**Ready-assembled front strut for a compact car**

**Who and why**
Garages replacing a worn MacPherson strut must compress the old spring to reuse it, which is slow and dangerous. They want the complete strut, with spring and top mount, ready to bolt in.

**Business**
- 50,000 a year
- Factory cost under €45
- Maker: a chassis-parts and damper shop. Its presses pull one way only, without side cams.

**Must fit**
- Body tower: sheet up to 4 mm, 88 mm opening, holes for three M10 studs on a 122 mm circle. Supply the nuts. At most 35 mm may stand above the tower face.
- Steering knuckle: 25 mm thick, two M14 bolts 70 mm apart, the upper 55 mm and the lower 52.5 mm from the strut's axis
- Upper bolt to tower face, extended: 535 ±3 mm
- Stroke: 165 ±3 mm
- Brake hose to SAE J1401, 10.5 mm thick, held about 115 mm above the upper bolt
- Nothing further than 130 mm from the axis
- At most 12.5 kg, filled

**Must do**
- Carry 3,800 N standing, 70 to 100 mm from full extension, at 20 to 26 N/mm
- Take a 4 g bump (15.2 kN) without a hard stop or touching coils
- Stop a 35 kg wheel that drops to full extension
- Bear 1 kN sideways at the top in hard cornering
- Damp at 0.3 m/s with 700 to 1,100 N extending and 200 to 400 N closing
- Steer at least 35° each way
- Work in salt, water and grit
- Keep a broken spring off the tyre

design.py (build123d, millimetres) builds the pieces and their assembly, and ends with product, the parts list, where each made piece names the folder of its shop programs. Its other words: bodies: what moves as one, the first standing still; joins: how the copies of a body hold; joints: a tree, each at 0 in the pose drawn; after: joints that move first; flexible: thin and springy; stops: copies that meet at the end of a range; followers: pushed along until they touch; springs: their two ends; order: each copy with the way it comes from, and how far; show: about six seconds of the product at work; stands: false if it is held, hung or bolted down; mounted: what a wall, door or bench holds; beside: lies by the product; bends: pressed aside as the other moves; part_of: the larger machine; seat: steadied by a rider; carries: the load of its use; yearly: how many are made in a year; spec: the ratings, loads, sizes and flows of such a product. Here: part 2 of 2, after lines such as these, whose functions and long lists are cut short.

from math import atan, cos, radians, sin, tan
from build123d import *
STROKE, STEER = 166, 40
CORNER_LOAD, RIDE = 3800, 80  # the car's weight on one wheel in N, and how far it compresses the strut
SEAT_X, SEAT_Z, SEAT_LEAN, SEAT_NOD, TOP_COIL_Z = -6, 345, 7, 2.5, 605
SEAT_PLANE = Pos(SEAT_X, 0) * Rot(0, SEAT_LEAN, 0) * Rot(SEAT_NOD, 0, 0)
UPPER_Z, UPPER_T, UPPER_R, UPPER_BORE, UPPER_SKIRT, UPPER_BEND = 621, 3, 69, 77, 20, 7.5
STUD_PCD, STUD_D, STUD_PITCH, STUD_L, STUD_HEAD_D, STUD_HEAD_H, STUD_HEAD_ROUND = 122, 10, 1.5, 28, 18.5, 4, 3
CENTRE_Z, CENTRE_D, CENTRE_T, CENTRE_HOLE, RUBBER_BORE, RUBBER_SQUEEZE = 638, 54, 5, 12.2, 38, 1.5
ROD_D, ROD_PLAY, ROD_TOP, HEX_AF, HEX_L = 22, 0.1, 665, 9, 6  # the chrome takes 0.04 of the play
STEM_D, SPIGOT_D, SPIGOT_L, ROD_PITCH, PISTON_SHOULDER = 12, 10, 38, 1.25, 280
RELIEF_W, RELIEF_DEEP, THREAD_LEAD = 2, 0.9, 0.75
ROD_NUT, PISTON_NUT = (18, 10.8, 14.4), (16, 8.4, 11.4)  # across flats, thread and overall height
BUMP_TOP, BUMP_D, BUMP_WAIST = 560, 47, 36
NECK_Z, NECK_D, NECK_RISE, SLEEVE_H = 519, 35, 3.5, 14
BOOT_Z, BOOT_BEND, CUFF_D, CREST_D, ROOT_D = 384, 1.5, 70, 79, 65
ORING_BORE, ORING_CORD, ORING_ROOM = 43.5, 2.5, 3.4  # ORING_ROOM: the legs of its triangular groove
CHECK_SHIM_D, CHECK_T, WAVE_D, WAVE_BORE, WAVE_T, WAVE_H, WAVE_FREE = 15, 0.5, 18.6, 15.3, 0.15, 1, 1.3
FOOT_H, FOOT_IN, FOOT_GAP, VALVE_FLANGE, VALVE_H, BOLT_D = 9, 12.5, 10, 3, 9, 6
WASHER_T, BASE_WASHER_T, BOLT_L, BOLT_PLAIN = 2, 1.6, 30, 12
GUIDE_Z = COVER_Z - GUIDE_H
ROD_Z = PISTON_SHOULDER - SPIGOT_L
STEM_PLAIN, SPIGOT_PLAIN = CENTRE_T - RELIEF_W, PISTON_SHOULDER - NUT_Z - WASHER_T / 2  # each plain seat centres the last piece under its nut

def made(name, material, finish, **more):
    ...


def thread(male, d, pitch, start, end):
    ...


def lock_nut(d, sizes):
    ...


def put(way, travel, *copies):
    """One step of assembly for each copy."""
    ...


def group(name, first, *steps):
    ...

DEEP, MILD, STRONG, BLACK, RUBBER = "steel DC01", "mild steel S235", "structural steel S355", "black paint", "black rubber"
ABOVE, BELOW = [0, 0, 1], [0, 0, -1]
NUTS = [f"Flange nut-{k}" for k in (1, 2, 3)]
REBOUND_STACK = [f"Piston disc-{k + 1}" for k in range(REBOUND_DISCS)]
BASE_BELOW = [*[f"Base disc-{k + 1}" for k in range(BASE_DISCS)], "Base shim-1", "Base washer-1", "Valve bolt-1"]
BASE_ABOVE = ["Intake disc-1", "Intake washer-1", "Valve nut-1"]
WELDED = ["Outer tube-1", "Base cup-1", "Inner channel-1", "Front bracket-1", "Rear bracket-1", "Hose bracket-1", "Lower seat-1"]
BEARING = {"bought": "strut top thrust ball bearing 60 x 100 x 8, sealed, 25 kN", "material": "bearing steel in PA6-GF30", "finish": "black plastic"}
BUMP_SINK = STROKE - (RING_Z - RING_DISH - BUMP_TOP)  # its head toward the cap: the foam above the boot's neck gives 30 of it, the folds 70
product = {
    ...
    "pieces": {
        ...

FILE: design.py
        **made("Rod", "steel C45", "chrome", threads=[thread(True, SPIGOT_D, ROD_PITCH, 0, SPIGOT_L - SPIGOT_PLAIN - RELIEF_W),
                                                     thread(True, STEM_D, ROD_PITCH, CENTRE_Z + STEM_PLAIN + RELIEF_W - ROD_Z, ROD_TOP - HEX_L - ROD_Z)]),
        **made("Rebound collar", "cold-heading steel C10C", "steel", set=True),
        **made("Rebound bumper", "TPU", "#d8cf9a plastic"),
        **made("Piston", "sintered steel", "steel"),
        **made("Piston band", "PTFE", "dark grey plastic", set=True, flexible=True),  # carbon-filled
        **made("Piston disc", "spring steel", "steel", flexible=True),
        **made("Check shim", STRONG, "steel"),
        **made("Check disc", "spring steel", "steel"),
        **made("Rod guide", "sintered steel", "steel"),
        **made("Seal cover", STRONG, "zinc steel"),

        **made("Rod seal", "rubber NBR", RUBBER),
        **made("Striker cap", DEEP, "zinc steel", set=True),
        **made("Bump stop", "foam", RUBBER),  # microcellular polyurethane
        **made("Boot", "TPE", RUBBER),
        **made("Lower isolator", "rubber NR", RUBBER),
        **made("Coil spring", "spring steel", BLACK),  # oil-tempered 54SiCr6 wire
        **made("Upper isolator", "rubber EPDM", RUBBER),  # its skirt stays stretched in the open air
        **made("Upper seat", STRONG, BLACK),
        **made("Ring plate", STRONG, BLACK),
        **made("Mount plate", DEEP, BLACK),
        **made("Mount rubber", "rubber NR", RUBBER),
        **made("Centre plate", STRONG, "zinc steel"),
        **made("Stud", "bolt steel 23MnB4", "#b5a65a zinc steel"),  # yellow passivated
        "Base washer": {"bought": "large or penny washer ISO7093 M6, 18 x 1.6, zinc steel", "material": "steel", "finish": "zinc steel"},
        "Intake washer": {"bought": "ISO7089 M6"},
        "Valve bolt": {"bought": "hexagon bolt M6x30 with plain shank, class 8.8, ISO 4014", "material": "steel, class 8.8", "finish": "zinc steel",
                       "threads": [thread(True, BOLT_D, 1, -BOLT_PLAIN, -BOLT_L)]},
        "Valve nut": {"bought": "ISO7040 M6"},
        "Piston shim": {"bought": "shim ring 10 x 16 x 0.5, steel, DIN 988", "material": "steel", "finish": "steel"},
        "Piston washer": {"bought": "ISO7089 M10"},
        "Check spring": {"bought": f"wave spring washer {WAVE_D} x {WAVE_BORE} x {WAVE_T}, free height {WAVE_FREE}, 6 N/mm", "material": "spring steel", "finish": "bright steel",
                         "grams": 0.103, "flexible": True},
        "Piston nut": lock_nut(SPIGOT_D, PISTON_NUT),
        "Guide bush": {"bought": "wrapped composite bush 22 x 25 x 15", "material": "mild steel strip with sintered bronze and PTFE lining",
                       "finish": "tin-plated steel", "grams": 12.5},
        "Garter spring": {"bought": "garter spring for a lip seal, 24 x 1.6, stretched to 25.4", "material": "spring steel", "finish": "steel", "grams": 0.5, "flexible": True},
        "O-ring": {"bought": f"ORING {ORING_BORE}x{ORING_CORD}", "material": "rubber NBR"},
        "Bearing base": {**BEARING, "grams": 55},
        "Bearing cap": {**BEARING, "grams": 45},
        "Rod nut": lock_nut(STEM_D, ROD_NUT),
        "Flange nut": {"bought": "flange nut M10, serrated, class 8, zinc plated, DIN 6923", "material": "steel, class 8",
                       "finish": "zinc steel", "grams": 13, "threads": [thread(False, STUD_D, STUD_PITCH, 0, 10)]}},
    "bodies": {
        "mount": ["Mount plate-1"],  # with the rod and piston, which give a millimetre or two on the mount rubber
        "seat": ["Bearing base-1", "Upper seat-1", "Upper isolator-1", "Coil spring-1"],
        "damper": [*WELDED, "Base valve-1", *BASE_BELOW, *BASE_ABOVE, "Pressure tube-1", "Rod guide-1", "Guide bush-1", "Rod seal-1",
                   "Garter spring-1", "O-ring-1", "Seal cover-1", "Striker cap-1", "Lower isolator-1"],
        "bumper": ["Bump stop-1", "Boot-1"]},
    "joins": [
        *[[copy, "Outer tube-1", "weld"] for copy in WELDED[1:]],  # the cup by a tight seam, the hose bracket at its two dimples
        ["Front bracket-1", "Rear bracket-1", "weld"], ["Front bracket-1", "Inner channel-1", "weld"], ["Rear bracket-1", "Inner channel-1", "weld"],
        ["Base valve-1", "Pressure tube-1", "press"], ["Rod guide-1", "Pressure tube-1", "press"], ["Guide bush-1", "Rod guide-1", "press"],
        ["Outer tube-1", "Seal cover-1", "stake"],  # the lip is rolled over, and clamps cover, guide, pressure tube and base valve on the cup
        ["Striker cap-1", "Outer tube-1", "crimp"], ["Rebound collar-1", "Rod-1", "crimp"], ["Rebound bumper-1", "Rod-1", "press"],
        ["Piston band-1", "Piston-1", "crimp"],  # hot-formed over the ridge
        ["Rod seal-1", "Seal cover-1", "overmould"], ["Garter spring-1", "Rod seal-1", "snap"], ["Boot-1", "Bump stop-1", "snap"], ["Boot-1", "Striker cap-1", "snap"],
        ["Lower isolator-1", "Lower seat-1", "press"], ["Upper isolator-1", "Upper seat-1", "press"],
        ["Bearing base-1", "Upper seat-1", "press"],  # its plastic pilot grips by crush ribs, which are not drawn
        ["Mount rubber-1", "Centre plate-1", "overmould"],
        *[[f"Stud-{k}", plate, "press"] for k in (1, 2, 3) for plate in ("Ring plate-1", "Mount plate-1")]],
    "joints": [
        # The bearing turns all round, and on the car the steering gear stops it at STEER.
        {"name": "steer", "type": "hinge", "on": "mount", "moves": "seat", "at": [0, 0, UPPER_Z], "axis": ABOVE, "after": {"stroke": RIDE}},
        # The damper slides and turns on the rod, and takes the upper seat round through the spring
        {"name": "stroke", "type": "slide", "on": "seat", "moves": "damper", "at": [0, 0, GUIDE_Z], "axis": ABOVE, "range": [0, STROKE]},
        # The bump stop rides on the rod; the boot's cuff stays on the cap, and only its folds close
        {"name": "bellows", "type": "slide", "on": "damper", "moves": "bumper", "at": [0, 0, BUMP_TOP], "axis": ABOVE, "range": [-BUMP_SINK, 0]}],
    "stops": [{"joint": "stroke", "at": 0, "between": ["Rod guide-1", "Rebound bumper-1"]},
              {"joint": "stroke", "at": STROKE, "between": ["Bump stop-1", "Striker cap-1"]}],
    "followers": [{"joint": "bellows", "between": ["Bump stop-1", "Ring plate-1"], "toward": 1}],
    "bends": [["Piston band-1", "Pressure tube-1"],
              ["Bump stop-1", "Striker cap-1"]],  # squeezed along its axis, not bent aside
    # The coil spring is drawn and bent as fitted; its maker winds it to SPRING_FREE
    "springs": [{"copy": "Coil spring-1", "from": ["damper", [0, 0, SEAT_Z]], "to": ["seat", [0, 0, TOP_COIL_Z]]},
                # A bellows at its free length, which only carries the bump stop
                {"copy": "Boot-1", "from": ["damper", [0, 0, BOOT_Z]], "to": ["bumper", [0, 0, NECK_Z + SLEEVE_H]]}],
    "order": [
        {"put": ["Outer tube-1"]},
        *put(BELOW, 30, "Base cup-1"), *put([-1, 0, 0], 30, "Inner channel-1"), *put([0, -1, 0], 40, "Front bracket-1", "Hose bracket-1"),
        *put([0, 1, 0], 40, "Rear bracket-1"), *put(ABOVE, 140, "Lower seat-1"),
        group("piston", "Piston-1", *put(ABOVE, 20, "Piston band-1")),
        group("rod", "Rod-1", *put(BELOW, 160, "Rebound collar-1"), *put(ABOVE, 290, "Rebound bumper-1"),
              *put(BELOW, 50, "Piston washer-1", "Check shim-1", "Check spring-1", "Check disc-1", "@piston",
                   *REBOUND_STACK, "Piston shim-1", "Piston washer-2", "Piston nut-1")),
        group("guide", "Rod guide-1", *put(BELOW, 20, "Guide bush-1")),
        # The cartridge is pressed together with the anvil under the base valve
        group("cartridge", "Base valve-1", *put(BELOW, 40, *BASE_BELOW), *put(ABOVE, 30, *BASE_ABOVE, "Pressure tube-1"),
              *put(ABOVE, 200, "@rod"), *put(ABOVE, 280, "@guide")),
        *put(ABOVE, 430, "@cartridge"),  # the oil goes into both tubes before they are shut, and the gas before the lip is rolled
        group("seal", "Seal cover-1", *put(BELOW, 15, "Rod seal-1", "Garter spring-1")),  # the rubber is moulded on, not put on
        *put(ABOVE, 280, "O-ring-1", "@seal", "Striker cap-1"),
        {"put": ["Lower isolator-1"], "path": [list(SEAT_PLANE.z_axis.direction * 10), [0, 0, 360]]},
        group("bumper", "Bump stop-1", *put(BELOW, 90, "Boot-1")),
        *put(ABOVE, 350, "@bumper", "Coil spring-1"),  # a fixture holds the spring compressed until the rod nut is tight
        group("upper seat", "Upper seat-1", {"put": ["Bearing base-1", "Bearing cap-1"], "from": ABOVE, "travel": 30}, *put(BELOW, 30, "Upper isolator-1")),
        *put(ABOVE, 80, "@upper seat"),
        group("core", "Centre plate-1", *put(ABOVE, 20, "Mount rubber-1")),  # moulded round it, not put on
        group("mount", "Mount plate-1", *put(BELOW, 35, "@core", "Ring plate-1", "Stud-1", "Stud-2", "Stud-3")),
        *put(ABOVE, 50, "@mount", "Rod nut-1"),
        {"put": NUTS, "from": ABOVE, "travel": 20}],  # packed loose, for the fitter
    "show": [{"move": {"stroke": STROKE}, "seconds": 1.5}, {"move": {"stroke": RIDE}, "seconds": 0.8}, {"move": {"steer": STEER}, "seconds": 0.8},
             {"move": {"steer": -STEER}, "seconds": 1.2}, {"move": {"steer": 0}, "seconds": 0.7}, {"move": {"stroke": 0}, "seconds": 1}],
    "carries": [{"on": ["Front bracket-1", "Rear bracket-1"], "newtons": CORNER_LOAD, "way": ABOVE}],
    "spec": {"size": [None, None, ROD_TOP], "grams": 9800, "mates": [["Mount plate-1", f"PCD {STUD_PCD}"], ["Stud-1", f"M{STUD_D}"]],
             "loads": [{"in": "Pressure tube-1", "bar": 120}, {"in": "Outer tube-1", "bar": 8}]},
    "stands": False, "mounted": ["Mount plate-1"], "beside": NUTS, "part_of": "car's front suspension"}
